**Background**

A university aeronautics laboratory studies distributed electric propulsion fed by a hydrogen fuel cell. It needs its own flying test bed: an unmanned fixed-wing aircraft that works from the paved runway at its test field.

**Goals**

- Four separately controlled propellers on a 24 V bus, with 2,000 W at take-off.
- Two hours in the air at 18 m/s or more.
- Take-off within 100 m.
- A 1.5 kg payload on four M4 screws in a 100 mm square, with a clear view down at least 55 mm across.
- One action on the ground, and one command in flight, stops all motors and shuts off the gas.
- Steering survives a loss of propulsion power for 30 minutes of normal flying.
- Leaked hydrogen must not collect inside.

**Constraints**

- Span 3 m; take-off mass at most 15 kg with payload.
- Loads: a 4 g pull-up; a 3 g landing on one main wheel while the wings still carry the weight; the gas cylinder stays put in a 9 g stop.
- Dry weather, 0 to 35 °C; the runway may still be wet.
- The laboratory supplies the 800 W fuel cell module (140 x 196 x 100 mm, four M4 feet at 110 x 160 mm) and a 3 litre, 300 bar cylinder (120 mm across, 450 mm long) with its regulator. The cylinder is filled in place and comes out for inspection.
- It travels by van: no packed piece longer than 2.7 m. Two people rig it in 30 minutes.
- Five aircraft a year. Parts and labour, without the supplied fuel cell and gas set, should stay under EUR 9,000 each, and all tooling under EUR 4,000.
- The maker is a small model-aircraft and prototype workshop. It cannot laminate composites, and two people do all the assembly.

# The design

## What 15 kg asks of the airframe

The weight is 15 x 9.81 = 147 N.

- **Pull-up:** at 4 g each wing carries 4 x 147 / 2 = 294 N.
- **Landing:** the wings hold 1 g of the 3 g, and one main wheel takes all the rest: 2 x 147 = 294 N. At 303 mm from the middle, that is 89 N m.
- **Speed:** 1.1 m² of wing needs a lift coefficient of 0.55 at 20 m/s. With an assumed maximum of 1.3 it stalls near 13 m/s, so it needs no flaps.

## Layout: runway, pushers and a V-tail

| Choice | Taken | Alternative | Why it loses |
|---|---|---|---|
| Take-off | Rolling, 4 x 25 = 100 N of thrust | Vertical, at least 147 N | With the same propellers, power grows as thrust to the power 1.5: 3.6 kW against the 2 kW allowed |
| Propellers | 330 mm pushers on pylons behind the wing, about 120 mm off the runway | Tractors on the wing's chord line | Only about 80 mm off the runway, or longer gear legs |
| Tail | V, two panels | Fin and tailplane, three panels | One more panel to build, join and rig |
| Skins | Formed plastic sheet; bought carbon carries the bending | Carbon laminates from moulds | The shop cannot laminate, and bought-in moulds press on the EUR 4,000 for tooling |

The propeller axes on each wing are 360 mm apart, which leaves 30 mm between discs.

From the nose aft, the fuselage holds steering leg, batteries, avionics, fuel cell, payload, gas bulkhead and cylinder. The wing joiner passes under the cylinder's neck, so one straight tube runs from wing to wing.

## Wings that come off at the root

A 25 x 22 mm carbon tube joins the wings. Two plywood walls inside the fuselage hold it 68 mm from the middle, and one wing's load acts 695 mm out: 294 N x 627 mm = 184 N m. Its section modulus is 614 mm³, so it sees 300 MPa if the sleeve round it is not counted. A 6061 aluminium tube of that size yields at about 275 MPa and weighs 290 g against 164.

Past the joiner, 10 x 2 mm carbon caps on a plywood web take over. One M5 bolt holds each wing, a 6 mm pin sets its incidence, and one connector carries its leads.

The sheet skins are bonded at 40 °C, so they lie taut whenever they are cooler than that. Balsa stringers support them.

## Drives and control surfaces

- **Propellers:** a motor takes 500 W at take-off. At 7,800 rpm and 85 per cent efficiency that is 425 / 817 = 0.52 N m. The outrunner gives 0.45 N m continuously and 0.6 at peak, so it needs no gearing, but how long it bears 0.52 in 35 °C air has to be measured. Two 695 ball bearings carry the shaft, and the rear one takes the 25 N of thrust.
- **Ailerons:** with a hinge coefficient of 0.3, 245 Pa x 0.036 m² x 0.078 m x 0.3 gives 0.2 N m. The servo is rated at 0.8 N m, and its arm and horn are both 18 mm long. The ruddervators are smaller and use the same servo.
- **Nose steering:** 18 N on the wheel, a grip of 0.8 and 40 mm of trail give 0.6 N m, against 1.2 N m rated.

The slot nearest a flap's root locates it, with 0.4 mm at each side of its lug. The other slots leave 2 mm for the nylon's growth and the prints' scatter.

## Landing gear

The main gear is a 5 mm leaf of 7075-T6. At its bolt holes 45 mm of width remains. Counting the full lever there, 294 N x 273 mm / 187 mm³ = 429 MPa, against a yield near 500. 6061 would stay bent.

Four M5 bolts pass through a nylon block into a 10 mm plywood plate. Two side walls make a box of it between two frames.

The nose leg has 20 mm of sprung travel. Its spring starts at 27 N, above the 18 N at rest, so the leg stands extended.

## Keeping hydrogen away from the electrics

Everything at cylinder pressure lies behind a bulkhead. Two 8 mm plugs pass it in 8.4 mm holes, whose seals aren't in the model yet. The shut-off valve screws into the regulator, so no hose lies upstream of it. Each bay has 3 mm vents at its crown and a detector high up. A 6 mm hose takes 0.7 bar gas forward to the fuel cell, and the purge leaves with the cooling air.

The tail cone unbolts to let the cylinder out. Two 8 mm pegs, 172 mm apart, take its twist. The port peg sits in a round hole and the starboard peg in a slot across the fuselage, so two prints meet without fitting.

## Power and leads

The buffer battery gives 60 A x 22.2 V = 1,330 W. With the fuel cell's 800 W that makes 2,130 W, too close to the motors' 2,000 W plus the servos to count as shown. Each 40 A speed controller is limited to 23 A and sits behind a 30 A fuse. A converter feeds the servos and autopilot, and a separate two-cell battery takes over if the bus fails.

Power leads pass the bulkhead in foam grommets. Slack behind each wing root lets its plug be joined before the wing slides home.

## Pieces, materials and processes

Five sets a year do not pay for injection moulds, so odd shapes are printed and flat ones laser-cut.

| Family | Material | Process | What it asks of the shape |
|---|---|---|---|
| Fuselage shells, canopy, wing skins | ASA sheet | Formed, routed | Open shapes; 3° draft at the canopy step |
| Frames, ribs, deck, gear box | Birch plywood, 3 to 10 mm | Laser | Flat, with tabs and slots that set positions |
| Fairings, tips, flaps, tail, pylons, ducts | PA12 | Powder printing | Openings to blow out powder |
| Motor mounts, knuckle | 6061-T6 | Milling | Pockets with corner radii |
| Nose sleeve and flange | 6061-T6 | Turning | Round bodies, few cross features |
| Motor plates | 6061-T6 | Laser | Flat, 3 mm |
| Fork arms, controller covers, socket plates | 5052-H32 | Laser; arms bent on the brake | One thickness each |
| Gear bow | 7075-T6 | Laser, brake | 25 mm inside bends |
| Strut, axles | Stainless steel 303 | Turning | Bar sizes |

Motors, controllers, servos, avionics, wheels and carbon sections are bought.

## Assembly and service

The open deck gets three frames, the nose strut, steering and ducts first. The other frames, bulkhead and cylinder follow, then the lower shell, harness and upper shell. Fuel cell and boards go in through the hatch under the canopy, and come out the same way. Four studs and a pair of magnets hold the canopy without tools.

## Check against the brief

- **Span 3 m; four propellers on 24 V:** met.
- **2,000 W at take-off:** to be tested. Four controllers at 23 A draw it only while the bus stays above 2,000 / 92 = 21.7 V.
- **15 kg with 1.5 kg of payload: missed.** The budget without payload is 13.5 kg, and adding up the pieces gives an estimated 13.8. Leads and gas add about 0.5 kg, so only about 0.7 kg of payload fits under 15 kg. The deck itself is drawn for 1.5 kg, which the 4 g test has to prove. Plywood, formed sheet and prints must together lose at least 13.8 + 0.5 + 1.5 - 15 = 0.8 kg, and a reserve for errors in the estimate; how much each can give has to be worked out against the 4 g and landing loads, and it may cost stiffness.
- **Two hours at 18 m/s:** to be tested. About 62 g of hydrogen x 33.3 Wh/g x 0.5 = 1,030 Wh, or 2.2 hours at an estimated 460 W and 20 m/s. The reserve is thin.
- **Take-off in 100 m:** to be tested; about 35 m at an average 3.5 m/s².
- **Payload screws and view:** met, 64 mm clear.
- **One stop:** met. Pulling the arming plug under the belly cuts the motors and shuts the valve; the kill command does so in flight.
- **Steering for 30 minutes:** met, 2.2 Ah / 1.3 A = 1.7 hours at cruise current.
- **Leaked gas:** vents and detectors fitted; to be tested.
- **4 g:** to be tested, from the joiner and its cross holes to the skins and shells.
- **3 g landing:** to be tested. The bow stays below its yield, but the gear box and the axles' M6 studs are unproven. Unclamped, a stud would see 294 N x 26.5 mm / 10.7 mm³ = 730 MPa, far past its yield, so the nut's preload or a thicker stud has to be worked out before release, and the gear box too.
- **9 g stop, 0 to 35 °C, wet runway, rigging in 30 minutes:** to be tested.
- **Supplied fuel cell and cylinder:** met for fit and for filling, through a stem in the belly, if the regulator has the three M10 x 1 ports and two M4 holes assumed here; the laboratory has yet to confirm them. Drawing the cylinder out aft is to be tested: it has to tilt on the way, with 2 mm round it at the last ring.
- **Longest packed piece:** met, 2,388 mm.
- **Cost:** not costed; parts and labour must be added up against EUR 9,000, and forming tools against EUR 4,000. Formed sheet, laser-cut plywood and printing without moulds serve it.

Empty, the centre of gravity is estimated at 27 per cent of the mean chord, right at its aft limit; a small error puts it past, where the aircraft can get away from its pilot. So each aircraft comes with steel ballast plates, which take the payload's place on its four screws for flights without it. They lie about 200 mm ahead of the centre of gravity. The 0.7 kg that fits under 15 kg moves it forward by 0.7 x 200 / 15 = 9 mm, to about 25 per cent. Balancing the finished aircraft sets how many plates it carries, and none flies before that; if 0.7 kg is too little, equipment has to move forward.

The model that follows is drawn ready for the payload, without the plates. It doesn't have the lighter pieces or the seals round the bulkhead's plugs yet, and they hold up its release.

Some weak spots stay open. The motor plate has 1.7 mm webs beside its lead slot, and the nose sleeve has 2 mm of wall outside its M12 thread; both need a strength sum. The printed tail has thin places that a careless hand could dent, and they need thicker walls, whose weight the mass and balance estimates don't include yet.

design.py (build123d, millimetres) builds the pieces and their assembly, and ends with product, the parts list, where each made piece names the folder of its shop programs. Its other words: bodies: what moves as one, the first standing still; joins: how the copies of a body hold; joints: a tree, each at 0 in the pose drawn; stops: copies that meet at the end of a range; loops: pins that close a linkage; rolls: how it runs on the floor; springs: their two ends; cables: drawn only; order: each copy with the way it comes from, and how far; show: about six seconds of the product at work; along: threaded on before the wire is fixed; in_place: wound, tied or threaded where it sits; yearly: how many are made in a year; spec: the ratings, loads, sizes and flows of such a product; drives: what moves each axis; tools: tool points with their payload; balances: it walks, flies, swims or balances. Part 1 of 4:

FILE: design.py
"""Hydrogen fixed-wing drone: 3 m span, four pusher propellers, V-tail, tricycle gear. +x is the port wing, +y is aft."""
from bisect import bisect
from collections import namedtuple
from functools import cache
from math import atan, cos, degrees, hypot, pi, radians, sin, tan

from build123d import *


PORT, STARBOARD = SIDES = (1, -1)
UP, DOWN, AFT, FORE, OUT = (0, 0, 1), (0, 0, -1), (0, 1, 0), (0, -1, 0), (1, 0, 0)
BOND, PLAY = 0.1, 0.2  # a glue line; the play of a tab in its slot
PLY, RIB_PLY, THICK_PLY, GEAR_PLY = 4, 3, 6, 10  # birch plywood
FITTED_M3, M3_CLEAR, M4_CLEAR, M5_CLEAR = 3.1, 3.4, 4.5, 5.5
TEE_NUTS = {3: (4.2, 11, 3.8), 4: (5.5, 15, 3.8), 5: (6.5, 17, 5.5)}  # barrel, flange, length
TEE_HOLE = {d: barrel + 0.5 for d, (barrel, _, _) in TEE_NUTS.items()}

SEAM_Z, SEAM_GAP, HULL_SHEET, HULL_WALL = 285, 0.18, 1.4, 1.1
HULL = (  # y, half width, crown, keel, and how flat the upper and the lower flanks are
    (0, 3.5, 4, 3, 0, 0), (30, 22, 27, 14, 0, 0.006), (80, 49, 55, 31, 0, 0.015), (150, 77, 81, 50, 0, 0.025),
    (245, 96, 120, 66, 0.003, 0.035), (345, 102, 153, 77, 0.01, 0.04), (445, 105, 163, 84, 0.018, 0.04),
    (600, 106, 156, 89, 0.027, 0.037), (800, 106, 132, 91, 0.035, 0.033), (1090, 104, 90, 92, 0.052, 0.032),
    (1400, 103, 74, 92, 0.055, 0.032), (1700, 103, 61, 91, 0.053, 0.025), (1950, 106, 47, 87, 0.042, 0.01),
    (2100, 109, 35, 78, 0.026, 0.002), (2250, 107, 18, 52, 0.01, 0), (2388, 97, 2, 2, 0, 0))
LENGTH, CONE_Y = HULL[-1][0], 1960  # the tail cone is a piece of its own
SHELL_END = CONE_Y - PLAY  # the cone bears on its frame, not on the sheets' edges
SHARP_Y, LINES_END = 2048, 2060  # the shells' lines run on past their trimmed end
CONE_LAP, CONE_WEB, CONE_RIB = 24, 2.5, 1.6  # the cone unbolts from a ring in the shells' end to let the cylinder out
CONE_BOLT_X, CONE_BOLT_Z, CONE_BOLT_LEAN, CONE_GRIP = 72, (12, -46), 25, (-1.5, 7)  # 26 N m of tail load and weight put 225 N into a bolt
CONE_PEG, CONE_PEG_D, CONE_PLUG, CORD_EYE = (86, -22), 8, (86, -2), (52, -64)
CONE_PEG_SLOT, CONE_BOLT_SLOT, CONE_COLLAR = 10, 5, (16, 4)  # lengths of the cone's starboard slots; diameter and depth of the collar round the peg's
CANOPY_END, SILL_Z, SILL_SLOPE, CANOPY_GAP, RECESS_DRAFT, RECESS_RADIUS = 1072, 55, 1.3, 0.5, 3, 4.5
HATCH_Y, RIM_Y, RIM_OPENING_Y, LEDGE = (182, 1060), (176, 1068), (230, 1030), 7
CANOPY_STUDS, CANOPY_SLIDE, STUD_NECK, STUD_HEAD = ((-22, 214), (22, 214), (-30, 1050), (30, 1050)), 9, 7, 11  # they hold 44 N of lift in keyholes
MAGNET_Y = 1045  # one pair keeps the canopy aft; a hand slides it forward with 12 N and lifts it off
FRAME_Y, FRAME_WIDTH, LONGERON_WIDTH = (165, 330, 640, 935, 1158, 1275, 1345, 1510, 1800), 18, 8
BULKHEAD_Y, BULKHEAD_TAB, SEAL_AT, SEAL = 1104, 60, (78.5, 2), (16, 42)  # it shuts the gas bay off from the electrics
DECK_Z = -36  # top face
DECK_EDGE = ((24, 165), (24, 170), (33, 170), (60, 280), (60, 480), (80, 500), (80, 626), (66, 636), (66, BULKHEAD_Y))
POWER_WAY, SIGNAL_WAY, ROOT_WAY = (80, -10), (77, 14), (1238, -40)  # cable holes in frames and shell
FEEDER_D, FEEDER_PITCH, SIGNAL_LEADS = 3.5, 4.2, {"wing": (79, 12, 4), "tail": (75, 12.5, 3), "sensor": (78, 17, 3)}  # x, z, diameter
BOX_X, BOX_Z, BOX_TAB = 68, (-55, 0), (-46, -26)  # side walls of the wing's centre box
SHELF_X, SHELF_Z, SHELF_TAB = -81, -18, 14
NOSE_WALL_X, NOSE_WALL, NOSE_WALL_TABS = 27, ((171, 0), (328, 0), (328, 6), (250, 30), (190, 30), (171, 14)), ((236, 256), (306, 322))
BAY_VENTS = ((74, 1405), (72, 1530))
VENT_D, CANOPY_VENT_Y, CROWN_VENTS = 3, range(425, 486, 15), [(x, y) for x in (-5, 5) for y in (1112, 1122, 1132)]  # leaked hydrogen leaves each bay at its highest point

# Wing, about the leading edge at the root seam; section NACA 3413
WING_ROOT, DIHEDRAL, INCIDENCE = (200, 1019, 233), 3.5, 2
PANEL, SWEEP, ROOT_CHORD, END_CHORD, THICKNESS, CAMBER, TRAILING_EDGE = 1073, 177, 488, 267, 0.13, 0.03, 1.5
SKIN_SHEET, SKIN, FLAP_WALL, TAIL_WALL, TIP_WALL = 0.8, 0.77, 0.8, 0.9, 1
TIP = ((PANEL, SWEEP, SWEEP + END_CHORD), (1130, 201, 452), (1190, 248, 468), (1240, 308, 487), (1275, 363, 505), (1302, 416, 521))
FAIRING = ((-165, -140, 596, 24), (-130, -94, 560, 15), (-100, -58, 533, 9), (-70, -31, 511, 4), (-40, -13, 496, 1), (0, 0, ROOT_CHORD, 0))
FAIRING_WALL, FAIRING_FLANGE = 1.1, 7
FAIRING_SPLIT = 205  # each fairing is printed in two lengths
PYLON_X, PYLON_SHIFT, PYLON_TOE = (126, 487), (0, -15), (217, 194)
AILERON_X, AILERON_HINGE, AILERON_RANGE = (612.5, 1071), (375, 6), 20
PYLON_RIB = 9.75  # two ribs hold each pylon's tongue between them
RIB_X = (2, PYLON_X[0] - PYLON_RIB, PYLON_X[0] + PYLON_RIB, 272, PYLON_X[1] - PYLON_RIB, PYLON_X[1] + PYLON_RIB, 608.5, 835, 1047)
RIB_THICK = (PLY, RIB_PLY, RIB_PLY, THICK_PLY, *[RIB_PLY] * 5)  # ribs 1 and 4 hand the bending moment to the joiner
SPAR_AT, SPAR_X, CAP, REAR_SPAR_Y = 0.38, (4.2, 1052), (10, 2), 358.5
JOINER_Y, JOINER_Z, JOINER_D, SOCKET_D, JOINER_HALF, LOCK_X = 1180, 250, 25, 27, 480, 415
LOCK_Z, JOINER_KEY, ROOT_PIN, ROOT_PLUG = (-22, 18), 6, (412, 6), (245, 14)
PIN_DOUBLER, DOUBLER_HOLE = ((-13, 13), (-8, 5.7)), 6.5  # about the incidence pin, which crosses it at a slant
PLUG, PLUG_FLANGE, PLUG_NOSE, PLUG_SCREWS, PLUG_GAP, PLUG_BACKS = (41.2, 10.6), (53, 12.5, 1), (38.4, 7.9, 6), 47.04, 6.4, (-12, 24)  # D-sub 9W4 in shell size B
SOCKET_PLATE, SOCKET_SEAT, SOCKET_SCREWS = (72, 18, 2), -4.5, 64
NOSE_LAP, STRINGER = 10, (3, 6)  # the skins are bonded at 40 C and lie taut when cooler; between the stringers they bear 2.3 MPa, and 4 g asks 1
STRINGERS = {  # length: where each begins, its fraction of the chord, and its skin
    1054: ((5, 0.12, 1), (5, 0.24, 1), (5, 0.24, -1)), 604: ((5, 0.84, 1), (5, 0.88, -1)), 344: ((134.5, 0.49, 1), (134.5, 0.6, 1)),
    554: ((495.5, 0.49, 1), (495.5, 0.6, 1)), 242: ((138, 0.6, -1), (807, 0.6, -1))}
COVER, COVER_SCREWS, BAY = (72, 66, 1.2), (62, 56), (54, 48)
ESC_BAYS, SERVO_BAY = ((58, 300), (425, 300)), (700, 304)

# Pylons and drives
PYLON_WIDTH, PYLON_HEEL, PYLON_KNEE, MOUNT_Y, MOTOR_Z = 18, 345, 396, 414, 66
TONGUE, TONGUE_SCREWS, SEAT_Z, PYLON_WAY = (255, 330), (265, 320), 3, (292, 16)
COLLAR, COLLAR_R, COLLAR_LENGTH, WAIST, WAIST_R = 36, 5, 10, 30, 7.5
MOUNT_LENGTH, MOUNT_FLOOR, POCKET, POCKET_R = 34, 3, 26, 5.5
MOUNT_SCREWS, MOUNT_HOLE = ((COLLAR / 2, 5), (WAIST / 2, 22)), 4.2  # both draw the spigot's starboard face tight on the pocket's wall
MOTOR_D, MOTOR_PLATE, MOTOR_PCD, LEAD_HOLE = 42, (44, 3), 25, (9.8, 11, 6)  # four M3 on the 25 mm circle of a 42 mm outrunner
LEAD_BUSH, PHASE_D, BEARING_SEAT = (10.2, 5.2), 3, 12.99  # three 16 AWG wires lie abreast, and their 3.5 mm plugs pass one by one
PROP_SEAT, PROP_HUB, PROP_POSE = 46, 10, (36, 31)  # 13 x 8 inch
BLADE = ((8, 16, 6, 18), (30, 24, 5, 30), (60, 30, 4, 28), (95, 31, 3.2, 19), (130, 26, 2.4, 14), (155, 19, 1.6, 12), (165, 10, 1, 11))  # radius, chord, thickness, twist

# Tail, about the leading edge at its root; section NACA 0010
TAIL_ROOT, TAIL_RISE, TAIL_SPAN, TAIL_SWEEP, TAIL_CHORDS = (102, 2122, 284), 36, 497, 94, (256, 126)
TAIL_X, RUDDER_X, RUDDER_HINGE, RUDDER_RANGE = (10, 494), (11, TAIL_SPAN + 1), (175, 0), 25
TAIL_LUGS, TAIL_RIBS, TAIL_BAY, TAIL_COVER_Z = (46, 262, 474), (110, 215, 320, 410), (163, 89), -10
TAIL_SPAR_Y, TAIL_SPAR_X, TAIL_LOCK_X, TAIL_PIN_Y, TAIL_WAY_Y, TAIL_LUG = 125, (-55, 325), -35, 35, 70, (4, 3.8)

# Linkages: a stalled servo puts 61 N into its rod, 111 N at the nose; ball links and bushes leave a flap 0.4 degrees of play
ARM, ARM_THICK, HORN_THICK, BALL_D, BALL_RISE, BALL_STUD = 18, 2.5, 5, 6, 5, 10
LINK_THREAD, RODS = (7, 18), {"aileron": 45, "tail": 60, "steering": 50}
HINGE_D, HINGE_BUSH, HINGE_GUIDE, PIN_HEAD, PIN_SCREW = 3, (4.5, 3.04, 3), (5, 4), (7, 2), 14
LUG_PLAY, LUG_FLOAT = 0.4, 2  # at each side of a lug: a flap's first slot locates it, and the others let the nylon grow and shrink
SERVO_AXIS, SERVO_LUGS = (21.5, 7.5, 6.4), (0.5, 19)
STEER_SERVO_LUGS = (10, 49)  # the standard servo's four lug holes
TAIL_HORN_X = TAIL_BAY[0] + SERVO_AXIS[0]

# Landing gear, heights from the runway
WHEEL_D, WHEEL_WIDTH, AXLE_D, AXLE_PLAY = 86, 26, 6, 0.15
AXLE_Z = WHEEL_D / 2
STRUT_Y, TRAIL, STEER_RANGE, STROKE = 215, 40, 30, 20
SLEEVE_D, SLEEVE_Z, STRUT_D, STRUT_PLAY, STRUT_Z = 16, (188, 348), 10, 0.05, (95, 270)
STEER_PIN, STEER_HUB, PIN_KEEPER = (4, 22), 26, 2  # a rubber ring round the hub keeps the pin in
STEER_PIN_Z, STEER_SLOT, SLEEVE_WEB, SLEEVE_TAP, SLEEVE_CORE = 258, 4.1, 5.2, 20, 10.2
BUSH_LENGTH, BUSH_SEATS = 10, ((12, 10), (11, 83))  # diameter and depth; at a friction of 0.15 the leg slides until the drag equals the load
DOWEL_Z = 235.5  # two dowels set the sleeve's height and turn in its flange, and carry the landing
SPRING_WIRE, SPRING_D, SPRING_COILS, SPRING_FITTED, SPRING_FREE = 1.4, 9.3, 23, 64, 72
FLANGE, FLANGE_HUB, FLANGE_BORE, FLANGE_PCD, STEER_SERVO_Y, STEER_ARM_Z = (42, 5), (22, 14), 16.1, 32, 285, 264.5
STRUT_COLLAR, KNUCKLE_WIDTH, KNUCKLE_BOLT_Z = (14, 12, 9.9), 14, 104
KNUCKLE = ((26, 113), (-10, 113), (-29, 103), (-29, 89), (-10, 83), (26, 104))
FORK_ROOT, FORK_DROOP, FORK_PITCH, FORK_KNEE, FORK_WIDTH, FORK_THICK = (-22, 96), 25, 11, 43, 12, 3
JOGGLE_AT, JOGGLE, JOGGLE_ANGLE = 22, 6.5, 30
GEAR_Y, TRACK = 1311, 606
BOW_TOP, BOW_FOOT, BOW_END, BOW_SLOPE, BOW_THICK, BOW_RADIUS, BOW_WIDTH = 186.5, (274, 69), 31, 40, 5, 25, (56, 36, 20)
BOW_AXLE_HOLE, GEAR_BOLTS, GEAR_BLOCK, GEAR_PLATE_Z, GEAR_TAB = 6.2, (60, 20), (76, 40), 209, 40
GEAR_SIDE_X, GEAR_SIDE_HEIGHT, GEAR_SIDE_TAB, GEAR_TENON = 44, 28, (12, 22), 20  # side walls of the gear box, heights from the plate's underside
GEAR_BOX_Y = (FRAME_Y[5] - GEAR_Y, FRAME_Y[6] + PLY - GEAR_Y)

# Hydrogen system and electrics, about the nose on the seam
CELL, CELL_Y, CELL_FEET, CELL_MOUNT = (140, 196, 100), 818, (110, 160), 10
CELL_INLET, CELL_PORT, PURGE_Y = (56, 14), (40, 60), 924
TANK_D, TANK_LENGTH, TANK_Y, TANK_HOLE, CRADLE_SCREW = 120, 450, 1165, 124, (36, -61)
CRADLE_BORE, CRADLE_LENGTH, CRADLE_FOAM, TANK_WAY, CONE_WAY = 125.4, 12, 3, (126, -15), (124, -20)
REGULATOR_LENGTH, REGULATOR_SCREWS, VALVE_AT, SENSOR_AT, GAS_PLUG = 58, (-11.5, 11.5), (15, -45), 35, 8
STEM_AT, STEM_SEAT, STEM_LEAN, STEM_LENGTH, STEM_THREAD = {PORT: -17, STARBOARD: -28}, 18, 20, 76, 8  # filling stem to starboard, relief pipe to port
INTAKE, INTAKE_Y, OUTLET, PLENUM, SCREEN_SCREWS = (64, 84), 696, (60, 110), 104, ((-36, 0), (36, 0))
PAYLOAD_Y, PAYLOAD_BOLTS, PAYLOAD_PORT, WELL_D, WINDOW, WINDOW_DEPTH = 1005, (100, 100), 64, 72, (69.4, 2), 36
BATTERY, BATTERY_AT, RX_BATTERY, RX_BATTERY_AT = (50, 145, 42), (0, 414), (18, 105, 34), (-44, 414)
STRAP_Y, STRAP_WIDTH, STRAP_THICK = (379, 449), 20, 1.2
PILOT, PILOT_PORTS = (84, 44, 14), ((-12, 12), (-30, 12), (30, -12))
PILOT_Y, PILOT_PLATE, DAMPERS, DAMPER_HEIGHT = 532, (100, 56), (80, 36), 8
DISTRIBUTOR, DISTRIBUTOR_AT, DISTRIBUTOR_PITCH = (26, 58, 12), (-66, 532), 6.5
BOARD, BOARD_Y, BOARD_HOLES, SPACER = (100, 64, 1.6), 602, (91, 55), 6
BOARD_PLUGS = {"plus": (-40, 12), "minus": (-40, -8), "converter": (17, 27.5), "payload": (36, 27.5), "valve": (32, -27), "autopilot": (6, -27)}  # pin 1
MOTOR_PLUGS = [(33, 9.5 * k - 11) for k in range(4)]
XT30_PITCH, XT60_PITCH, XT90_PITCH = 5, 7.2, 10.9
FUSE, FUSE_SCREWS, FUSE_AT, RX_FUSE_AT, ARMING_AT = (22, 52, 24), 62, (66, 586), (-50, 486), (-50, 668)
CONVERTER_AT, PITOT_AT, MAST_AT, MAST_D, MAST_HEIGHT, PAYLOAD_SOCKET_AT = (-66, 600), (-38, 300), (40, 418), 14, 159, (-30, 930)

BODY = Pos(0, 0, SEAM_Z)
DECK = Pos(0, 0, SEAM_Z + DECK_Z)
SILL = Pos(0, CANOPY_END, SILL_Z) * Rot(-SILL_SLOPE, 0, 0) * Pos(0, -CANOPY_END, 0)
NOSE = Pos(0, STRUT_Y, 0)
FLIP = Rot(180, 0, 0)
WING = {s: Pos(s * WING_ROOT[0], *WING_ROOT[1:]) * Rot(0, -s * DIHEDRAL, 0) * Rot(-INCIDENCE, 0, 0) for s in SIDES}
TAIL = {s: Pos(s * TAIL_ROOT[0], *TAIL_ROOT[1:]) * Rot(0, -s * TAIL_RISE, 0) for s in SIDES}


# ---------------------------------------------------------------- features

def pad(xs, ys, zs, radius=0, mode=Mode.ADD):
    """A rectangle between xs and ys, extruded between zs."""
    with BuildSketch(Plane.XY.offset(min(zs))) as sketch:
        with Locations((sum(xs) / 2, sum(ys) / 2)):
            Rectangle(abs(xs[1] - xs[0]), abs(ys[1] - ys[0]))
        if radius:
            fillet(sketch.vertices(), radius)
    extrude(sketch.sketch, abs(zs[1] - zs[0]), mode=mode)


def pocket(xs, ys, zs, radius=0):
    pad(xs, ys, zs, radius, Mode.SUBTRACT)


def boss(at, way, d, length, mode=Mode.ADD):
    with BuildSketch(Plane(at, z_dir=way)) as sketch:
        Circle(d / 2)
    extrude(sketch.sketch, length, mode=mode)


def bore(at, way, d, length):
    boss(at, way, d, length, Mode.SUBTRACT)


def lathe(*profile, mode=Mode.ADD):
    """A profile of (radius, z) revolved about z."""
    with BuildSketch(Plane.XZ) as sketch:
        add(outline(*profile))
    revolve(sketch.sketch, Axis.Z, mode=mode)


def flat(wire):
    """The face in a wire on the xy plane, looking up."""
    face = Face(wire)
    return face if face.normal_at().Z > 0 else -face


def outline(*points):
    return flat(Wire.make_polygon(points))


def between(one, other):
    """The closed wire of two splines that run the same way, and of lines where their ends lie apart."""
    edges = [Edge.make_spline([Vector(p) for p in row], parameters=list(range(len(row)))) for row in (one, other)]
    return Wire(edges + [Edge.make_line(one[k], other[k]) for k in (0, -1) if (Vector(one[k]) - Vector(other[k])).length > 1e-6])


def about(middle, size):
    return middle - size / 2, middle + size / 2


def corners(size, x=0, y=0):
    return [(u, v) for u in about(x, size[0]) for v in about(y, size[1])]


def steps(start, end, count, power=1):
    return [start + (end - start) * (k / count) ** power for k in range(count + 1)]


def point(place, *at):
    return (place * Pos(*at)).position


def heading(place, way):
    return point(place, *way) - place.position


def other_hand(part):
    with BuildPart() as piece:
        mirror(part, about=Plane.YZ)
    return piece.part


@cache
def batten(rows):
    """The slopes, at each row, of the curves that a drawing batten takes through the rows."""
    gaps = [b[0] - a[0] for a, b in zip(rows, rows[1:])]
    rates = [[(v - u) / h for u, v in zip(a, b)] for a, b, h in zip(rows, rows[1:], gaps)]
    slopes = [*rates, rates[-1]]
    for _ in range(40):
        for k, (g, h) in enumerate(zip(gaps, gaps[1:]), 1):
            slopes[k] = [(h * (3 * p - a) + g * (3 * q - b)) / (2 * (g + h)) for p, q, a, b in zip(rates[k - 1], rates[k], slopes[k - 1], slopes[k + 1])]
        for end, inner in ((0, 1), (-1, -2)):
            slopes[end] = [(3 * p - a) / 2 for p, a in zip(rates[end], slopes[inner])]
    return slopes


@cache
def smooth(rows, at):
    """The rows' values at a station between them."""
    k, slopes = min(max(bisect([r[0] for r in rows], at) - 1, 0), len(rows) - 2), batten(rows)
    h = rows[k + 1][0] - rows[k][0]
    t = (at - rows[k][0]) / h
    return [(1 + 2 * t) * (1 - t) ** 2 * a + t * (1 - t) ** 2 * h * p + t * t * (3 - 2 * t) * b + t * t * (t - 1) * h * q
            for a, b, p, q in zip(rows[k], rows[k + 1], slopes[k], slopes[k + 1])][1:]


# ---------------------------------------------------------------- the fuselage's lines

def hull_point(y, turn, half, inset=0):
    """A point of the upper (1) or lower (-1) half; turn runs from 0 at the port seam to pi."""
    def on(y, t, less=0):
        width, crown, keel, upper, lower = smooth(HULL, y)
        height, k = (crown, upper) if half > 0 else (keel, lower)
        edge = less * max(1, width / (crown + keel))
        return Vector((width - edge) * (cos(t) + k * cos(3 * t)) / (1 + k), y, (height - less) * (sin(t) - k * sin(3 * t)) / (1 + k))
    normal = (on(y + 0.5, turn) - on(y - 0.5, turn)).cross(on(y, turn + 0.001) - on(y, turn - 0.001)).normalized()
    p = on(y, turn) - Vector(normal.X, 0, normal.Z) * (inset / (1 - normal.Y ** 2))
    if y > SHARP_Y:  # the tail cone's edges are sharper than its wall is thick
        p = on(y, turn, inset)
    return Vector(p.X, y, half * p.Z)


def hull_arch(y, half, inset):
    return [hull_point(y, t, half, inset) for t in steps(0, pi, 20)]


def hull_section(y, half, inset, skirt=0):
    if not half:
        return between(hull_arch(y, 1, inset), hull_arch(y, -1, inset))
    arch = hull_arch(y, half, inset)
    foot = [Vector(p.X + s * skirt / 20, y, -half * skirt) for s, p in ((-1, arch[-1]), (1, arch[0])) if skirt]
    return Wire([Edge.make_spline(arch, parameters=list(range(len(arch)))), *Wire.make_polygon([arch[-1], *foot, arch[0]], close=False).edges()])


def hull_stations(end):
    return steps(0, end, 40, 1.6)


@cache
def hull(inset, half=0, start=0, end=LINES_END, skirt=0):
    """The fuselage's body, less inset all round; half 1 or -1 gives what lies above or below the seam, and a skirt beyond it."""
    stations = steps(start, end, 10) if start else [inset, *hull_stations(end + 10 * inset)[1:]]
    return Solid.make_loft([hull_section(y, half, inset, skirt) for y in stations])


def half_width(y, z, inset=0):
    low, high = 0, pi / 2
    for _ in range(20):
        p = hull_point(y, (low + high) / 2, 1 if z > 0 else -1, inset)
        low, high = ((low + high) / 2, high) if abs(p.Z) < abs(z) else (low, (low + high) / 2)
    return p.X


def sill_z(y):
    return SILL_Z + (CANOPY_END - y) * tan(radians(SILL_SLOPE))


def sill_plan(ys, above, margin, radius):
    """The inside of the fuselage in plan, at a height above the canopy's sill, less a margin at each side."""
    edge = [(half_width(y, sill_z(y) + above, HULL_WALL) - margin, y) for y in steps(*ys, 20, 1.5)]
    with BuildSketch() as plan:
        add(flat(between(edge, [(-x, y) for x, y in edge])))
        fillet(plan.vertices(), radius)
    return plan.sketch


def recessed(body, depth):
    """The upper shell's outside or inside, with the step that the canopy fills."""
    end, high = CANOPY_END + CANOPY_GAP + depth, 200
    with BuildPart() as step:
        add(body)
        with BuildSketch(Plane.YZ) as side:
            add(outline((0, sill_z(0) - depth), (end, sill_z(end) - depth), (end + high * tan(radians(RECESS_DRAFT)), SILL_Z + high), (0, SILL_Z + high)))
            fillet(side.vertices().sort_by_distance((end, SILL_Z))[0], 1.5 + depth)
        extrude(amount=150, both=True, mode=Mode.SUBTRACT)
        fillet([edge for face in step.faces() for rim in face.inner_wires() for edge in rim.edges()], RECESS_RADIUS - depth)
    return step.part


def hatch_openings():
    with BuildSketch() as cuts:
        add(sill_plan(HATCH_Y, 0, LEDGE, 8))
        with Locations(*[(s * x, y) for s in SIDES for x, y in BAY_VENTS]):
            Circle(2.5)
    return cuts.sketch


def belly_openings():
    with BuildSketch() as cuts:
        for y, (width, length) in ((INTAKE_Y, INTAKE), (CELL_Y, OUTLET), (GEAR_Y, GEAR_BLOCK)):
            with Locations((0, y)):
                RectangleRounded(width + 1, length + 1, 5.5)
        with Locations(ARMING_AT):
            RectangleRounded(15, 26, 3)
        with Locations((0, STRUT_Y)):
            Circle(SLEEVE_D / 2 + 0.5)
        with Locations(*corners(CELL_FEET, 0, CELL_Y)):
            Circle(4.5)  # the way to the fuel cell's screws
        with Locations(PITOT_AT):
            Circle(2.5)
        with Locations((0, PAYLOAD_Y)):
            Circle(WELL_D / 2 + 0.5)
        for side, d in ((STARBOARD, 32), (PORT, 20)):  # the filling coupler's way, and the relief pipe's
            with Locations((side * (STEM_SEAT + STEM_LENGTH) * sin(radians(STEM_LEAN)), TANK_Y + STEM_AT[side])):
                Circle(d / 2)
    return cuts.sketch


# ---------------------------------------------------------------- fuselage

def shell_core(half):
    """The inside of a shell, and so its forming tool."""
    with BuildPart() as core:
        add(hull(HULL_WALL, half, skirt=3))
        split(bisect_by=Plane((0, CONE_Y + 8, 0), z_dir=(0, -1, -half * tan(radians(RECESS_DRAFT)))))
    return recessed(core.part, HULL_WALL) if half > 0 else core.part


def canopy_core():
    with BuildPart() as core:
        add(SILL.inverse() * hull(HULL_WALL, 1, skirt=3))
        pad((-150, 150), (0, CANOPY_END + 20), (-4, 200), mode=Mode.INTERSECT)
    return core.part


def make_upper_shell():
    with BuildPart() as piece:
        add(recessed(hull(0, 1), 0))
        add(shell_core(1), mode=Mode.SUBTRACT)
        pocket((-150, 150), (SHELL_END, LINES_END + 1), (-1, 200))
        extrude(hatch_openings(), 200, mode=Mode.SUBTRACT)
        for x, y in CROWN_VENTS:
            bore((x, y, 0), UP, VENT_D, 200)
    return piece.part


SHELL_HOLES = ((JOINER_Y, JOINER_Z - SEAM_Z, SOCKET_D + 0.5), (*ROOT_WAY, 20))  # y, z, diameter


def make_lower_shell():
    with BuildPart() as piece:
        add(Solid.make_loft([between(hull_arch(y, -1, 0), hull_arch(y, -1, HULL_WALL)) for y in hull_stations(SHELL_END)]))
        extrude(Face(hull_section(0, -1, HULL_WALL / 4)), HULL_WALL, dir=AFT)
        extrude(belly_openings(), -200, mode=Mode.SUBTRACT)
        for y, z, d in SHELL_HOLES:
            bore((-150, y, z), OUT, d, 300)
    return piece.part


CANOPY_VENTS = [point(SILL.inverse(), 0, y, smooth(HULL, y)[1]) for y in CANOPY_VENT_Y]


def make_canopy():
    with BuildPart() as piece:
        add(SILL.inverse() * hull(0, 1))
        add(canopy_core(), mode=Mode.SUBTRACT)
        pad((-150, 150), (0, CANOPY_END - 0.5), (CANOPY_GAP, 200), mode=Mode.INTERSECT)
        for vent in CANOPY_VENTS:
            bore((0, vent.Y, 0), UP, VENT_D, 200)
    return piece.part


def sill_ring(ys, above, margins):
    """A plywood ring along the hatch, with a seat for its magnet"""
    with BuildPart() as piece:
        with BuildSketch():
            add(sill_plan(ys, above, margins[0], 4))
            add(sill_plan(RIM_OPENING_Y, above, margins[1], 10), mode=Mode.SUBTRACT)
            with Locations((0, MAGNET_Y)):
                Circle(5.05, mode=Mode.SUBTRACT)
        extrude(amount=PLY)
    return piece.part


def make_hatch_rim():
    with BuildPart() as piece:
        add(sill_ring(RIM_Y, -HULL_WALL, (3, LEDGE + 3)))
        bore((0, STRUT_Y, 0), UP, 9, PLY)  # the key's way to the nose spring's preload screw
        with BuildSketch():
            for x, y in CANOPY_STUDS:
                SlotCenterPoint((x, y - CANOPY_SLIDE / 2), (x, y), STUD_NECK + PLAY)
                with Locations((x, y - CANOPY_SLIDE)):
                    Circle(STUD_HEAD / 2 + 0.4)
        extrude(amount=PLY, mode=Mode.SUBTRACT)
    return piece.part


def make_canopy_frame():
    with BuildPart() as piece:
        add(sill_ring((HATCH_Y[0], RIM_Y[1]), CANOPY_GAP + PLY, (PLAY, LEDGE)))
        with Locations(*CANOPY_STUDS):
            Hole(FITTED_M3 / 2)
    return piece.part


def make_canopy_stud():
    """Its collar rests on the hatch rim, and its head slides under it"""
    neck, head, top = STUD_NECK / 2, STUD_HEAD / 2, -CANOPY_GAP - HULL_WALL
    under = top - PLY - PLAY
    with BuildPart() as piece:
        lathe((0, 0), (head + 2, 0), (head + 2, top), (neck, top), (neck, under), (head - 0.6, under), (head, under - 0.6), (head, under - 1.5), (head - 2.5, under - 4), (0, under - 4))
        Hole(1.15)
    return piece.part


def frame_ring(y, thick, less=0):
    """What fits inside the shells between two stations, less a margin."""
    arches = [[min(pair, key=lambda p: hypot(p.X, p.Z)) for pair in zip(*(hull_arch(v, h, HULL_WALL + BOND) for v in (y, y + thick)))] for h in (1, -1)]
    return flat(between(*([(p.X * (1 - less / arch[0].X), p.Z * (1 - less / abs(arch[len(arch) // 2].Z))) for p in arch] for arch in arches)))


def frame_blank(y, thick):
    """A frame's outline, notched for the longerons."""
    with BuildSketch() as blank:
        add(frame_ring(y, thick))
        with GridLocations(2 * min(half_width(v, PLY / 2, HULL_WALL + BOND) for v in (y, y + thick)), 1, 2, 1):
            Rectangle(2 * LONGERON_WIDTH + PLAY, PLY + PLAY, mode=Mode.SUBTRACT)
    return blank.sketch


def make_frame(number):
    """Frames 1 to 4 carry the deck, 5 to 8 pass round the cylinder, 9 lets it pass on its way out"""
    y = FRAME_Y[number - 1]
    with BuildPart() as piece:
        with BuildSketch():
            add(frame_blank(y, PLY))
            if number <= 4:
                floor, top = DECK_Z - PLY, sill_z(y + PLY) - HULL_WALL - PLY - BOND
                deck = next(x for x, end in DECK_EDGE if end > y) + PLAY
                add(frame_ring(y, PLY, FRAME_WIDTH) - outline((-120, floor), (120, floor), (120, -120), (-120, -120)), mode=Mode.SUBTRACT)
                add(outline((-deck, floor), (deck, floor), (deck, 0), (-deck, 0)), mode=Mode.SUBTRACT)
                add(outline((-120, top), (120, top), (120, 200), (-120, 200)), mode=Mode.SUBTRACT)
            else:
                d, z = (TANK_HOLE, 0) if number <= 8 else TANK_WAY
                with Locations((0, z)):
                    Circle(d / 2, mode=Mode.SUBTRACT)
                with Locations(*[(s * SIGNAL_WAY[0], SIGNAL_WAY[1]) for s in SIDES]):
                    Circle(6, mode=Mode.SUBTRACT)
                with Locations((0, smooth(HULL, y)[1])):  # leaked gas runs along the crown to the vents
                    SlotOverall(14, 6, mode=Mode.SUBTRACT)
            if number in (3, 4):
                with Locations((0, DECK_Z - 26)):
                    SlotOverall(84, 24, mode=Mode.SUBTRACT)
            if 5 <= number <= 8:
                with Locations(*[(s * POWER_WAY[0], POWER_WAY[1]) for s in SIDES]):  # an XT60 passes
                    RectangleRounded(12, 19, 3, mode=Mode.SUBTRACT)
            if number in (5, 6):
                with Locations(*[(s * BOX_X, sum(BOX_TAB) / 2) for s in SIDES]):
                    Rectangle(PLY + PLAY, BOX_TAB[1] - BOX_TAB[0] + PLAY, mode=Mode.SUBTRACT)
            if number in (6, 7):
                with Locations((0, GEAR_PLATE_Z - SEAM_Z + GEAR_PLY / 2)):
                    Rectangle(GEAR_TAB + PLAY, GEAR_PLY + PLAY, mode=Mode.SUBTRACT)
                with Locations(*[(s * GEAR_SIDE_X, GEAR_PLATE_Z - SEAM_Z + sum(GEAR_SIDE_TAB) / 2) for s in SIDES]):
                    Rectangle(PLY + PLAY, GEAR_SIDE_TAB[1] - GEAR_SIDE_TAB[0] + PLAY, mode=Mode.SUBTRACT)
            if number in (7, 8):
                with Locations(*[(s * CRADLE_SCREW[0], CRADLE_SCREW[1]) for s in SIDES]):
                    Circle(M3_CLEAR / 2, mode=Mode.SUBTRACT)
            if number == 9:
                with Locations((SHELF_X, SHELF_Z - PLY / 2)):
                    Rectangle(SHELF_TAB + PLAY, PLY + PLAY, mode=Mode.SUBTRACT)
        extrude(amount=PLY)
    return piece.part


def make_gas_bulkhead():
    """All that stays under pressure lies behind it. It holds the cylinder lengthwise, by its regulator: 190 N in a 9 g stop"""
    with BuildPart() as piece:
        with BuildSketch():
            add(frame_blank(BULKHEAD_Y, RIB_PLY))
            for d, places in ((11.4, [(0, 0)]), (GAS_PLUG + 0.4, [(SENSOR_AT, 0), (0, SENSOR_AT)]), (M4_CLEAR, [(x, 0) for x in REGULATOR_SCREWS])):
                with Locations(*places):
                    Circle(d / 2, mode=Mode.SUBTRACT)
            with Locations((0, DECK_Z - PLY / 2)):
                Rectangle(BULKHEAD_TAB + PLAY, PLY + PLAY, mode=Mode.SUBTRACT)
            with Locations(*[(s * SEAL_AT[0], SEAL_AT[1]) for s in SIDES]):
                RectangleRounded(*SEAL, 4, mode=Mode.SUBTRACT)
        extrude(amount=RIB_PLY)
    return piece.part


FEEDER_WAYS = corners([FEEDER_PITCH] * 2, *POWER_WAY)


def make_cable_seal():
    with BuildPart() as piece:
        with BuildSketch(Plane.XZ):
            with Locations(SEAL_AT):
                RectangleRounded(SEAL[0] + 1, SEAL[1] + 1, 4.5)
            for x, z, d in (*SIGNAL_LEADS.values(), *[(*way, FEEDER_D) for way in FEEDER_WAYS]):
                with Locations((x, z)):
                    Circle(d / 2, mode=Mode.SUBTRACT)
        extrude(amount=4, both=True)
    return piece.part


def make_longeron():
    """It lies behind the seam, laps both shells and ends in the cone frame"""
    edge = [(half_width(y, PLY / 2, HULL_WALL + BOND), y) for y in steps(90, CONE_Y - CONE_WEB - BOND, 40, 1.5)]
    with BuildPart() as piece:
        extrude(flat(between(edge, [(x - LONGERON_WIDTH, y) for x, y in edge])), PLY)
    return piece.part


FLANGE_HOLES = corners([FLANGE_PCD * sin(pi / 4)] * 2)
STEER_SERVO_HOLES = corners(STEER_SERVO_LUGS, 0, STEER_SERVO_Y + 10)
DECK_NUTS = [*corners(BOARD_HOLES, 0, BOARD_Y), *[(FUSE_AT[0], y) for y in about(FUSE_AT[1], FUSE_SCREWS)]]


def make_deck():
    with BuildPart() as piece:
        with BuildSketch():
            add(outline(*DECK_EDGE, *[(-x, y) for x, y in reversed(DECK_EDGE)]))
            with Locations((0, BULKHEAD_Y)):
                Rectangle(BULKHEAD_TAB, 2 * RIB_PLY)
            for d, places in ((SLEEVE_D + 0.6, [(0, STRUT_Y)]), (PLENUM - 6, [(0, CELL_Y)]), (4.1, [PITOT_AT]), (M4_CLEAR, corners(CELL_FEET, 0, CELL_Y)),
                              (TEE_HOLE[4], corners(PAYLOAD_BOLTS, 0, PAYLOAD_Y)), (PAYLOAD_PORT, [(0, PAYLOAD_Y)]), (52, [(0, PILOT_Y), (0, BOARD_Y)]),
                              (M3_CLEAR, [(x, STRUT_Y + y) for x, y in FLANGE_HOLES]), (3, [*STEER_SERVO_HOLES, *[(x, INTAKE_Y + y) for x, y in SCREEN_SCREWS]]),
                              (TEE_HOLE[3], DECK_NUTS), (MAST_D + PLAY, [MAST_AT]), (10, [(0, PURGE_Y)])):
                with Locations(*places):
                    Circle(d / 2, mode=Mode.SUBTRACT)
            for at, width, length in (((0, STEER_SERVO_Y + 10), 20.6, 40.6), ((0, INTAKE_Y), INTAKE[0] - 3, INTAKE[1] - 3), (ARMING_AT, 12.2, 23.2),
                                      (BATTERY_AT, BATTERY[0] - 20, BATTERY[1] - 30), ((0, BULKHEAD_Y - 34), 70, 40),
                                      *[((s * NOSE_WALL_X, (a + b) / 2), PLY + PLAY, b - a + PLAY) for s in SIDES for a, b in NOSE_WALL_TABS],
                                      *[((x, y), 3.5, STRAP_WIDTH + 2) for x in about(BATTERY_AT[0], BATTERY[0] + 3.5) for y in STRAP_Y],
                                      *[((x, RX_BATTERY_AT[1]), 3.5, STRAP_WIDTH + 2) for x in about(RX_BATTERY_AT[0], RX_BATTERY[0] + 3.5)]):
                with Locations(at):
                    Rectangle(width, length, mode=Mode.SUBTRACT)
        extrude(amount=PLY)
    return piece.part


def make_nose_wall():
    """It stands on the deck beside the nose leg and takes the leg's moment to the two frames"""
    with BuildPart() as piece:
        extrude(outline(*NOSE_WALL), PLY)
        for tab in NOSE_WALL_TABS:
            pad(tab, (-PLY, 0), (0, PLY))
    return piece.part


def make_box_side():
    front, back = FRAME_Y[4], FRAME_Y[5] + PLY
    with BuildPart() as piece:
        pad((front + PLY, back - PLY), BOX_Z, (0, PLY))
        pad((front, back), BOX_TAB, (0, PLY))
        bore((JOINER_Y, JOINER_Z - SEAM_Z, 0), UP, SOCKET_D + PLAY, PLY)
        bore((ROOT_WAY[0], sum(BOX_Z) / 2, 0), UP, 32, PLY)
    return piece.part


def make_gear_plate():
    front, back = GEAR_BOX_Y
    with BuildPart() as piece:
        pad(about(0, 2 * GEAR_SIDE_X - PLY), (front + PLY, back - PLY), (0, GEAR_PLY))
        pad(about(0, GEAR_TAB), (front, back), (0, GEAR_PLY))
        pad(about(0, 2 * GEAR_SIDE_X + PLY), about(0, GEAR_TENON), (0, GEAR_PLY))
        with Locations(*corners(GEAR_BOLTS)):
            Hole(TEE_HOLE[5] / 2)
    return piece.part


def make_gear_box_side():
    """It is bonded along the gear plate's edge, and takes a landing on one wheel to the two frames"""
    front, back = GEAR_BOX_Y
    with BuildPart() as piece:
        pad((front + PLY, back - PLY), (0, GEAR_SIDE_HEIGHT), (0, PLY))
        pad((front, back), GEAR_SIDE_TAB, (0, PLY))
        pocket(about(0, GEAR_TENON + PLAY), (0, GEAR_PLY), (0, PLY))
    return piece.part


def make_antenna_shelf():
    with BuildPart() as piece:
        pad((-13, 13), (PLY, 46), (0, PLY), 2)
        pad(about(0, SHELF_TAB), (0, PLY), (0, PLY))
    return piece.part


# ---------------------------------------------------------------- aerofoils

Foil = namedtuple("Foil", "x nose chord thick camber edge lift", defaults=[0])


def wing_at(x):
    chord = ROOT_CHORD + (END_CHORD - ROOT_CHORD) * x / PANEL
    return Foil(x, SWEEP * x / PANEL, chord, THICKNESS * chord, CAMBER * chord, TRAILING_EDGE / 2)


def tip_at(x):
    nose, tail = smooth(TIP, x)
    return Foil(x, nose, tail - nose, THICKNESS * (tail - nose), CAMBER * (tail - nose), TRAILING_EDGE / 2)


def fairing_at(x):
    nose, tail, lift = smooth(FAIRING, x)
    return wing_at(0)._replace(x=x, nose=nose, chord=tail - nose, thick=THICKNESS * (ROOT_CHORD + tail - nose) / 2, lift=lift)


def tail_at(x):
    chord = TAIL_CHORDS[0] + (TAIL_CHORDS[1] - TAIL_CHORDS[0]) * x / TAIL_SPAN
    return Foil(x, TAIL_SWEEP * x / TAIL_SPAN, chord, 0.1 * chord, 0, 0.6)


def foil_point(foil, s, half, inset=0):
    """The point of a NACA four-digit section at the fraction s of its chord, on top (1) or below (-1)."""
    def on(s):
        thick = 5 * (0.2969 * s ** 0.5 - 0.126 * s - 0.3516 * s ** 2 + 0.2843 * s ** 3 - 0.1036 * s ** 4)
        camber = s * (0.8 - s) / 0.16 if s < 0.4 else (1 - s) * (0.2 + s) / 0.36
        return Vector(foil.x, foil.nose + s * foil.chord, foil.lift + foil.camber * camber + half * (foil.thick * thick + foil.edge * s))
    along = (on(s + 1e-6) - on(s)).normalized() if s else Vector(0, 0, half)
    return on(s) + Vector(0, along.Z, -along.Y) * (half * inset)


def foil_side(foil, half, inset=0, start=0, end=1):
    return [foil_point(foil, s, half, inset) for s in steps(start, end, 8 if start > 0.5 else 18, 1 if start > 0.5 else 2)]


def foil_wire(foil, inset=0, start=0, end=1):
    return between(foil_side(foil, 1, inset, start, end), foil_side(foil, -1, inset, start, end))


def foil_z(foil, y, half, inset=0):
    return foil_point(foil, (y - foil.nose) / foil.chord, half, inset).Z


def foil_body(foil_at, stations, inset=0, start=0, end=1):
    return Solid.make_loft([foil_wire(foil_at(x), inset, start, end) for x in stations], ruled=len(stations) == 2)


def wing_half(half, inset, past):
    """The wing above or below its chord plane, run on past its ends and its trailing edge."""
    def section(x):
        side = foil_side(wing_at(x), half, inset)
        end = side[-1] + (side[-1] - side[-2]).normalized() * past
        rest = Wire.make_polygon([side[-1], end, (x, end.Y, -half * 3), (x, side[0].Y, -half * 3), side[0]], close=False)
        return Wire([Edge.make_spline(side, parameters=list(range(len(side)))), *rest.edges()])
    return Solid.make_loft([section(-past), section(PANEL + past)], ruled=True)


def spar_y(x):
    return wing_at(x).nose + SPAR_AT * wing_at(x).chord


def cap_z(x, half):
    """The face of a spar cap that lies on the web."""
    a, b = (foil_z(wing_at(v), spar_y(v) + CAP[0] / 2, half, SKIN + BOND + CAP[1]) for v in SPAR_X)
    return a + (b - a) * (x - SPAR_X[0]) / (SPAR_X[1] - SPAR_X[0])


def mid_z(x, y):
    return (foil_z(wing_at(x), y, 1) + foil_z(wing_at(x), y, -1)) / 2


def power_way(x):
    return x, spar_y(x) + 26, mid_z(x, spar_y(x) + 26)


def servo_way(x):
    y = wing_at(x).nose + 0.18 * wing_at(x).chord
    return x, y, mid_z(x, y)


def joiner_point(x):
    """Where the level joiner passes a station of the port wing."""
    at, way = point(WING[PORT].inverse(), 0, JOINER_Y, JOINER_Z), heading(WING[PORT].inverse(), OUT)
    return at + way * ((x - at.X) / way.X)


def under_wing(side, x, y):
    """The place of a cover in the lower skin."""
    front, back = (foil_z(wing_at(x), v, -1) for v in about(y, COVER[1]))
    return WING[side] * Pos(side * x, y, (front + back) / 2 - 0.22) * Rot(degrees(atan((back - front) / COVER[1])), 0, 0)


def skin_plan(half):
    """A skin as it is trimmed, seen from above."""
    notch, shroud = AILERON_X[0] - 2.3, AILERON_HINGE[0] - (6.5 if half > 0 else 9)
    with BuildSketch() as plan:
        add(outline((0, -20), (PANEL, -20), (PANEL, shroud), (notch, shroud), (notch, wing_at(notch).nose + wing_at(notch).chord), (0, ROOT_CHORD)))
        fillet(plan.vertices().sort_by_distance((notch, shroud))[0], 2.2)
        if half > 0:
            with Locations(*[(x, sum(TONGUE) / 2 + shift) for x, shift in zip(PYLON_X, PYLON_SHIFT)]):
                RectangleRounded(PYLON_WIDTH - 1.4, TONGUE[1] - TONGUE[0] + 0.6, 3, mode=Mode.SUBTRACT)
        else:
            with Locations(*ESC_BAYS, SERVO_BAY):
                RectangleRounded(COVER[0] + 0.8, COVER[1] + 0.8, 4.4, mode=Mode.SUBTRACT)
            with Locations(*[(x, y + shift) for x, shift in zip(PYLON_X, PYLON_SHIFT) for y in TONGUE_SCREWS]):
                Circle(5, mode=Mode.SUBTRACT)
            lock = point(WING[PORT].inverse(), LOCK_X, JOINER_Y, JOINER_Z - 24)
            with Locations((lock.X, lock.Y)):
                Circle(5.5, mode=Mode.SUBTRACT)
    return plan.sketch


# ---------------------------------------------------------------- wing

@cache
def make_wing_skin(half, side):
    if side == STARBOARD:
        return other_hand(make_wing_skin(half, PORT))
    with BuildPart() as piece:
        add(wing_half(half, 0, 2))
        add(wing_half(half, SKIN, 10), mode=Mode.SUBTRACT)
        extrude(Pos(0, 0, half * SEAM_GAP / 2) * skin_plan(half), half * 60, mode=Mode.INTERSECT)
    return piece.part


def leading_edge(side):
    """x along the wing's leading edge, and z forward out of it."""
    along = Vector(PANEL, side * SWEEP, 0)
    return Plane((0, 0, 0), x_dir=along, z_dir=along.cross(Vector(UP))).location


def nose_body(side, inset, past):
    """The wing's nose, less inset, run on past the nose strip's edges."""
    body = foil_body(wing_at, (-20, PANEL), inset, 0, 0.1)
    with BuildPart() as nose:
        add(leading_edge(side).inverse() * (body if side == PORT else other_hand(body)))
        pad((side * (7 - past), side * (SPAR_X[1] + 15 + past)), (-30, 30), (-NOSE_LAP - past, 0), mode=Mode.INTERSECT)
    return nose.part


def make_nose_strip(side):
    """Both skins lap on it"""
    with BuildPart() as piece:
        add(nose_body(side, SKIN + BOND, 0))
        add(nose_body(side, 2 * SKIN + BOND, 3), mode=Mode.SUBTRACT)
    return piece.part


def stringer_place(start, s, half, side=PORT):
    """A stringer stands on edge along a straight line of its skin."""
    a, b, skin = (foil_point(wing_at(x)._replace(x=side * x), s, half, SKIN + BOND + depth) for x, depth in ((start, STRINGER[1] / 2), (PANEL, STRINGER[1] / 2), (start, 0)))
    return Plane(a, x_dir=b - a, z_dir=(b - a).cross(skin - a).cross(b - a)).location

def make_rib(number):
    """Rib 1 closes the root, 2, 3, 5 and 6 flank the pylons, 7 to 9 carry the aileron"""
    x, thick = RIB_X[number - 1], RIB_THICK[number - 1]
    foil, spar, skew = wing_at(x + thick / 2), spar_y(x), BOND + thick / 10  # spar and tube cross the rib at a slant
    end = 0.95 if x < AILERON_X[0] else (REAR_SPAR_Y + 7 - foil.nose) / foil.chord
    pylon = [shift for at, shift in zip(PYLON_X, PYLON_SHIFT) if abs(x - at) < PYLON_WIDTH]
    stringers = [(s, half) for length, rows in STRINGERS.items() for start, s, half in rows if start < x < start + length]
    posts = sorted({wing_at(x).nose + s * foil.chord for s, _ in stringers})
    holes = [(joiner_point(x).Y, joiner_point(x).Z, SOCKET_D + skew)] if number <= 4 else []
    windows = [(foil.nose + 0.06 * foil.chord, joiner_point(x).Y - 28 if number <= 4 else spar - 14)]  # they are the cables' ways too
    if number not in (1, 5, 6):
        windows.append((spar + 12, (TONGUE[0] if pylon else REAR_SPAR_Y) - 14))
    if number == 1:
        windows.append((ROOT_PLUG[0] + PLUG[0], REAR_SPAR_Y - 14))
        holes += [(ROOT_PIN[0], ROOT_PIN[1] - x * tan(radians(DIHEDRAL)), 6.3), (AILERON_HINGE[0] + PIN_SCREW, AILERON_HINGE[1], TEE_HOLE[3])]
    holes.append((*AILERON_HINGE, (HINGE_GUIDE if number < 7 else HINGE_BUSH)[0] + BOND))

    def section(inset, end):
        return flat(between(*([(p.Y, p.Z) for p in foil_side(foil, h, inset, 0, end)] for h in (1, -1))))
    with BuildPart() as piece:
        with BuildSketch():
            add(section(SKIN + BOND, end))
            if x > AILERON_X[0]:
                with Locations((AILERON_HINGE[0] - 6, AILERON_HINGE[1])):
                    SlotCenterToCenter(12, 10)
            if number == 1:
                with Locations(ROOT_PLUG):
                    RectangleRounded(PLUG_FLANGE[0] + 6, PLUG_FLANGE[1] + 8, 4, mode=Mode.SUBTRACT)
            else:
                with Locations((foil.nose, 0)):  # a step for the nose strip
                    Rectangle(2 * NOSE_LAP + 1, 60, mode=Mode.SUBTRACT)
                add(section(2 * (SKIN + BOND), 0.1))
                for half in (1, -1):
                    with Locations((spar, cap_z(x, half) + half * (5 - BOND / 2))):
                        Rectangle(CAP[0] + skew + PLAY, 10, mode=Mode.SUBTRACT)
                for y, width in ((spar, RIB_PLY + skew + BOND), (REAR_SPAR_Y, RIB_PLY + PLAY)):
                    with Locations((y, mid_z(x, y) - 25)):
                        Rectangle(width, 50, mode=Mode.SUBTRACT)
            for s, half in stringers:
                top, foot = (foil_point(wing_at(x), s, half, SKIN + BOND + depth) for depth in (0, STRINGER[1]))
                slant = thick * abs(SWEEP + s * (END_CHORD - ROOT_CHORD)) / PANEL
                with Locations((top.Y, top.Z)):
                    Rectangle(STRINGER[0] + slant + BOND, 2 * STRINGER[1] + PLAY, rotation=-degrees(atan((top.Y - foot.Y) / (top.Z - foot.Z))), mode=Mode.SUBTRACT)
            for shift in pylon:
                holes.append((PYLON_WAY[0] + shift, PYLON_WAY[1], 12))
                with Locations((sum(TONGUE) / 2 + shift, SEAT_Z - PLY / 2)):
                    Rectangle(TONGUE[1] - TONGUE[0] + PLAY, PLY + PLAY, mode=Mode.SUBTRACT)
            for front, back in windows:
                edges = [front, *[min(max(v, front), back) for y in posts for v in about(y, 12)], back]
                for ends in zip(edges[::2], edges[1::2]):
                    if ends[1] - ends[0] > 10:
                        window = outline(*[(y, foil_z(foil, y, h) - 7 * h) for h in (1, -1) for y in ends[::h]])
                        add(window.fillet_2d(2.5, window.vertices()), mode=Mode.SUBTRACT)
            for y, z, d in holes:
                with Locations((y, z)):
                    Circle(d / 2, mode=Mode.SUBTRACT)
        extrude(amount=thick)
    return piece.part


def make_pin_doubler():
    """It lies behind the root rib and deepens the incidence pin's bonded seat"""
    with BuildPart() as piece:
        pad(*PIN_DOUBLER, (0, THICK_PLY), 2)
        Hole(DOUBLER_HOLE / 2)
    return piece.part


SPAR_SWEEP = atan((spar_y(PANEL) - spar_y(0)) / PANEL)
WEB_WAYS = (345, 645)  # the aileron servo's lead crosses the web here


def make_spar_web():
    stretch = 1 / cos(SPAR_SWEEP)
    with BuildPart() as piece:
        with BuildSketch():
            add(outline(*[(x * stretch, cap_z(x, h) - h * BOND / 2) for h in (-1, 1) for x in SPAR_X[::h]]))
            for x, thick in zip(RIB_X[1:], RIB_THICK[1:]):
                with Locations((x * stretch, mid_z(x, spar_y(x)) + 25)):
                    Rectangle(thick + 0.5, 50, mode=Mode.SUBTRACT)
            with Locations(*[(x * stretch, mid_z(x, spar_y(x))) for x in WEB_WAYS]):
                Circle(6, mode=Mode.SUBTRACT)
        extrude(amount=RIB_PLY)
    return piece.part


def make_rear_spar():
    with BuildPart() as piece:
        with BuildSketch():
            add(flat(between(*([(x, foil_z(wing_at(x), REAR_SPAR_Y + RIB_PLY / 2, h, SKIN + BOND)) for x in steps(PLY + BOND / 2, SPAR_X[1], 6)] for h in (1, -1)))))
            for x, thick in zip(RIB_X[1:], RIB_THICK[1:]):
                with Locations((x, mid_z(x, REAR_SPAR_Y) + 25)):
                    Rectangle(thick + PLAY, 50, mode=Mode.SUBTRACT)
        extrude(amount=RIB_PLY)
    return piece.part


def make_pylon_seat():
    with BuildPart() as piece:
        pad((-13, 13), TONGUE, (0, PLY), 1)
        with Locations(*[(0, y) for y in TONGUE_SCREWS]):
            Hole(M4_CLEAR / 2)
    return piece.part


def make_lock_block():
    """The wing bolt tightens on its insert in the lower boss, and its shank pins the joiner"""
    with BuildPart() as piece:
        boss((-8, 0, 0), OUT, SOCKET_D + 5, 16)
        boss((0, 0, LOCK_Z[0]), UP, 13, LOCK_Z[1] - LOCK_Z[0])
        bore((-8, 0, 0), OUT, SOCKET_D + PLAY, 16)
        bore((0, 0, 0), DOWN, 6, 30)
        bore((0, 0, 0), UP, M5_CLEAR, 30)
    return piece.part


def joiner_wedge(z, way, mode):
    """The key that turns the joiner's cross holes upright."""
    with BuildSketch(Plane.XZ) as wedge:
        add(outline((-JOINER_KEY, z), (JOINER_KEY, z), (0, z + way * JOINER_KEY)))
    extrude(wedge.sketch, JOINER_D, both=True, mode=mode)


def make_joiner():
    length, r, inner = 2 * JOINER_HALF, JOINER_D / 2, 11
    with BuildPart() as piece:
        lathe((inner, 0), (r - 0.8, 0), (r, 2), (r, length - 2), (r - 0.8, length), (inner, length))
        for z, lock, way in zip((0, length), about(JOINER_HALF, 2 * LOCK_X), (1, -1)):
            joiner_wedge(z, way, Mode.SUBTRACT)
            bore((-JOINER_D, 0, lock), OUT, M5_CLEAR, 2 * JOINER_D)
    return piece.part


def make_joiner_stop():
    """It closes the wing tube, and stops and turns the joiner where the wing bolt meets its hole"""
    with BuildPart() as piece:
        pad(about(0, JOINER_D), about(0, JOINER_D), (0, 6))
        joiner_wedge(0, -1, Mode.ADD)
        boss((0, 0, 1 - JOINER_KEY), UP, JOINER_D - BOND, 20, Mode.INTERSECT)
        bore((0, 0, 2), UP, JOINER_D - 4, 4)
    return piece.part


@cache
def make_wing_tip(side):
    if side == STARBOARD:
        return other_hand(make_wing_tip(PORT))
    root, end = PANEL + BOND, TIP[-1][0]
    shroud = (REAR_SPAR_Y - SWEEP) / END_CHORD
    with BuildPart() as piece:
        add(foil_body(tip_at, steps(root, end, 8)))
        add(foil_body(tip_at, steps(root + 3, end - 6, 8), TIP_WALL, 0.04, 0.96), mode=Mode.SUBTRACT)
        extrude(Face(foil_wire(wing_at(root), SKIN + BOND, 0.04, shroud)), 15, dir=(-1, 0, 0))  # bonded spigot
        extrude(Face(foil_wire(wing_at(root + 4), SKIN + BOND + 1.4, 0.06, shroud - 0.01)), 20, dir=(-1, 0, 0), mode=Mode.SUBTRACT)
    return piece.part


@cache
def root_fairing():
    beside, inward = WING[PORT].inverse() * BODY, joiner_point(-1) - joiner_point(0)
    with BuildPart() as room:  # it leaves a bonding flange on the fuselage, and a wall where the two lengths meet
        add(foil_body(fairing_at, steps(FAIRING[0][0] - 1, -3, 8), FAIRING_WALL, 0.008, 0.97))
        add(beside * hull(-BOND - FAIRING_WALL, 0, 820, 1660), mode=Mode.SUBTRACT)
        add(foil_body(fairing_at, steps(FAIRING[0][0] - 2, -60, 6), FAIRING_FLANGE, 0.03, 0.88))
        pocket((-200, 0), about(FAIRING_SPLIT, 2 * FAIRING_WALL), (-100, 100))
    with BuildPart() as piece:
        add(foil_body(fairing_at, steps(FAIRING[0][0], -BOND, 8)))
        add(room.part, mode=Mode.SUBTRACT)
        boss((-14, *ROOT_PIN), OUT, 13, 12)
        boss(joiner_point(-2.5), inward, SOCKET_D + 4, 12)
        pad((SOCKET_SEAT - 2, -1), about(ROOT_PLUG[0], SOCKET_PLATE[0] + 4), about(ROOT_PLUG[1], SOCKET_PLATE[1] + 4))
        for y in about(ROOT_PLUG[0], SOCKET_SCREWS):
            boss((SOCKET_SEAT, y, ROOT_PLUG[1]), (-1, 0, 0), 6, 6)
            bore((SOCKET_SEAT, y, ROOT_PLUG[1]), (-1, 0, 0), 1.7, 6)
        add(beside * hull(-BOND, 0, 820, 1660), mode=Mode.SUBTRACT)
        bore(joiner_point(5), inward, SOCKET_D + PLAY, 30)
        with Locations(Plane(Vector(0, *ROOT_PIN) - inward * 0.3, z_dir=-inward)):  # it catches the incidence pin from 2 mm off
            CounterSinkHole(3.1, 5.5, 17, 90)
        pocket((SOCKET_SEAT, 1), about(ROOT_PLUG[0], SOCKET_PLATE[0] + 0.6), about(ROOT_PLUG[1], SOCKET_PLATE[1] + 0.6))
        pocket((-12, 1), about(ROOT_PLUG[0], PLUG_FLANGE[0]), about(ROOT_PLUG[1], PLUG_FLANGE[1]))
        with BuildSketch(Plane.YZ):
            with Locations((AILERON_HINGE[0] + PIN_SCREW / 2, AILERON_HINGE[1])):  # for the hinge pin's head
                SlotCenterToCenter(PIN_SCREW, 12)
            for y, length, high in ((82, 108, 32), (322, 60, 20)):
                with Locations((y, mid_z(0, y))):
                    SlotOverall(length, high)
        extrude(amount=-4, mode=Mode.SUBTRACT)
    return piece.part


@cache
def make_fairing(end, side):
    """The front (-1) or rear (1) length of a wing root fairing."""
    if side == STARBOARD:
        return other_hand(make_fairing(end, PORT))
    with BuildPart() as piece:
        add(root_fairing())
        split(bisect_by=Plane((0, FAIRING_SPLIT + end * 0.05, 0), z_dir=(0, end, 0)))
    return piece.part


def lug_slots(span, lugs, thick):
    """Where a flap's slots begin and end."""
    return [about(x, thick + 2 * (LUG_FLOAT if k else LUG_PLAY)) for k, x in enumerate(x for x in lugs if x > span[0])]


def knuckles(span, lugs, thick):
    """Where a flap's bushes begin: in the flap's root, or beside each slot."""
    return [span[0] for x in lugs if x < span[0]] + [end for _, end in lug_slots(span, lugs, thick)]
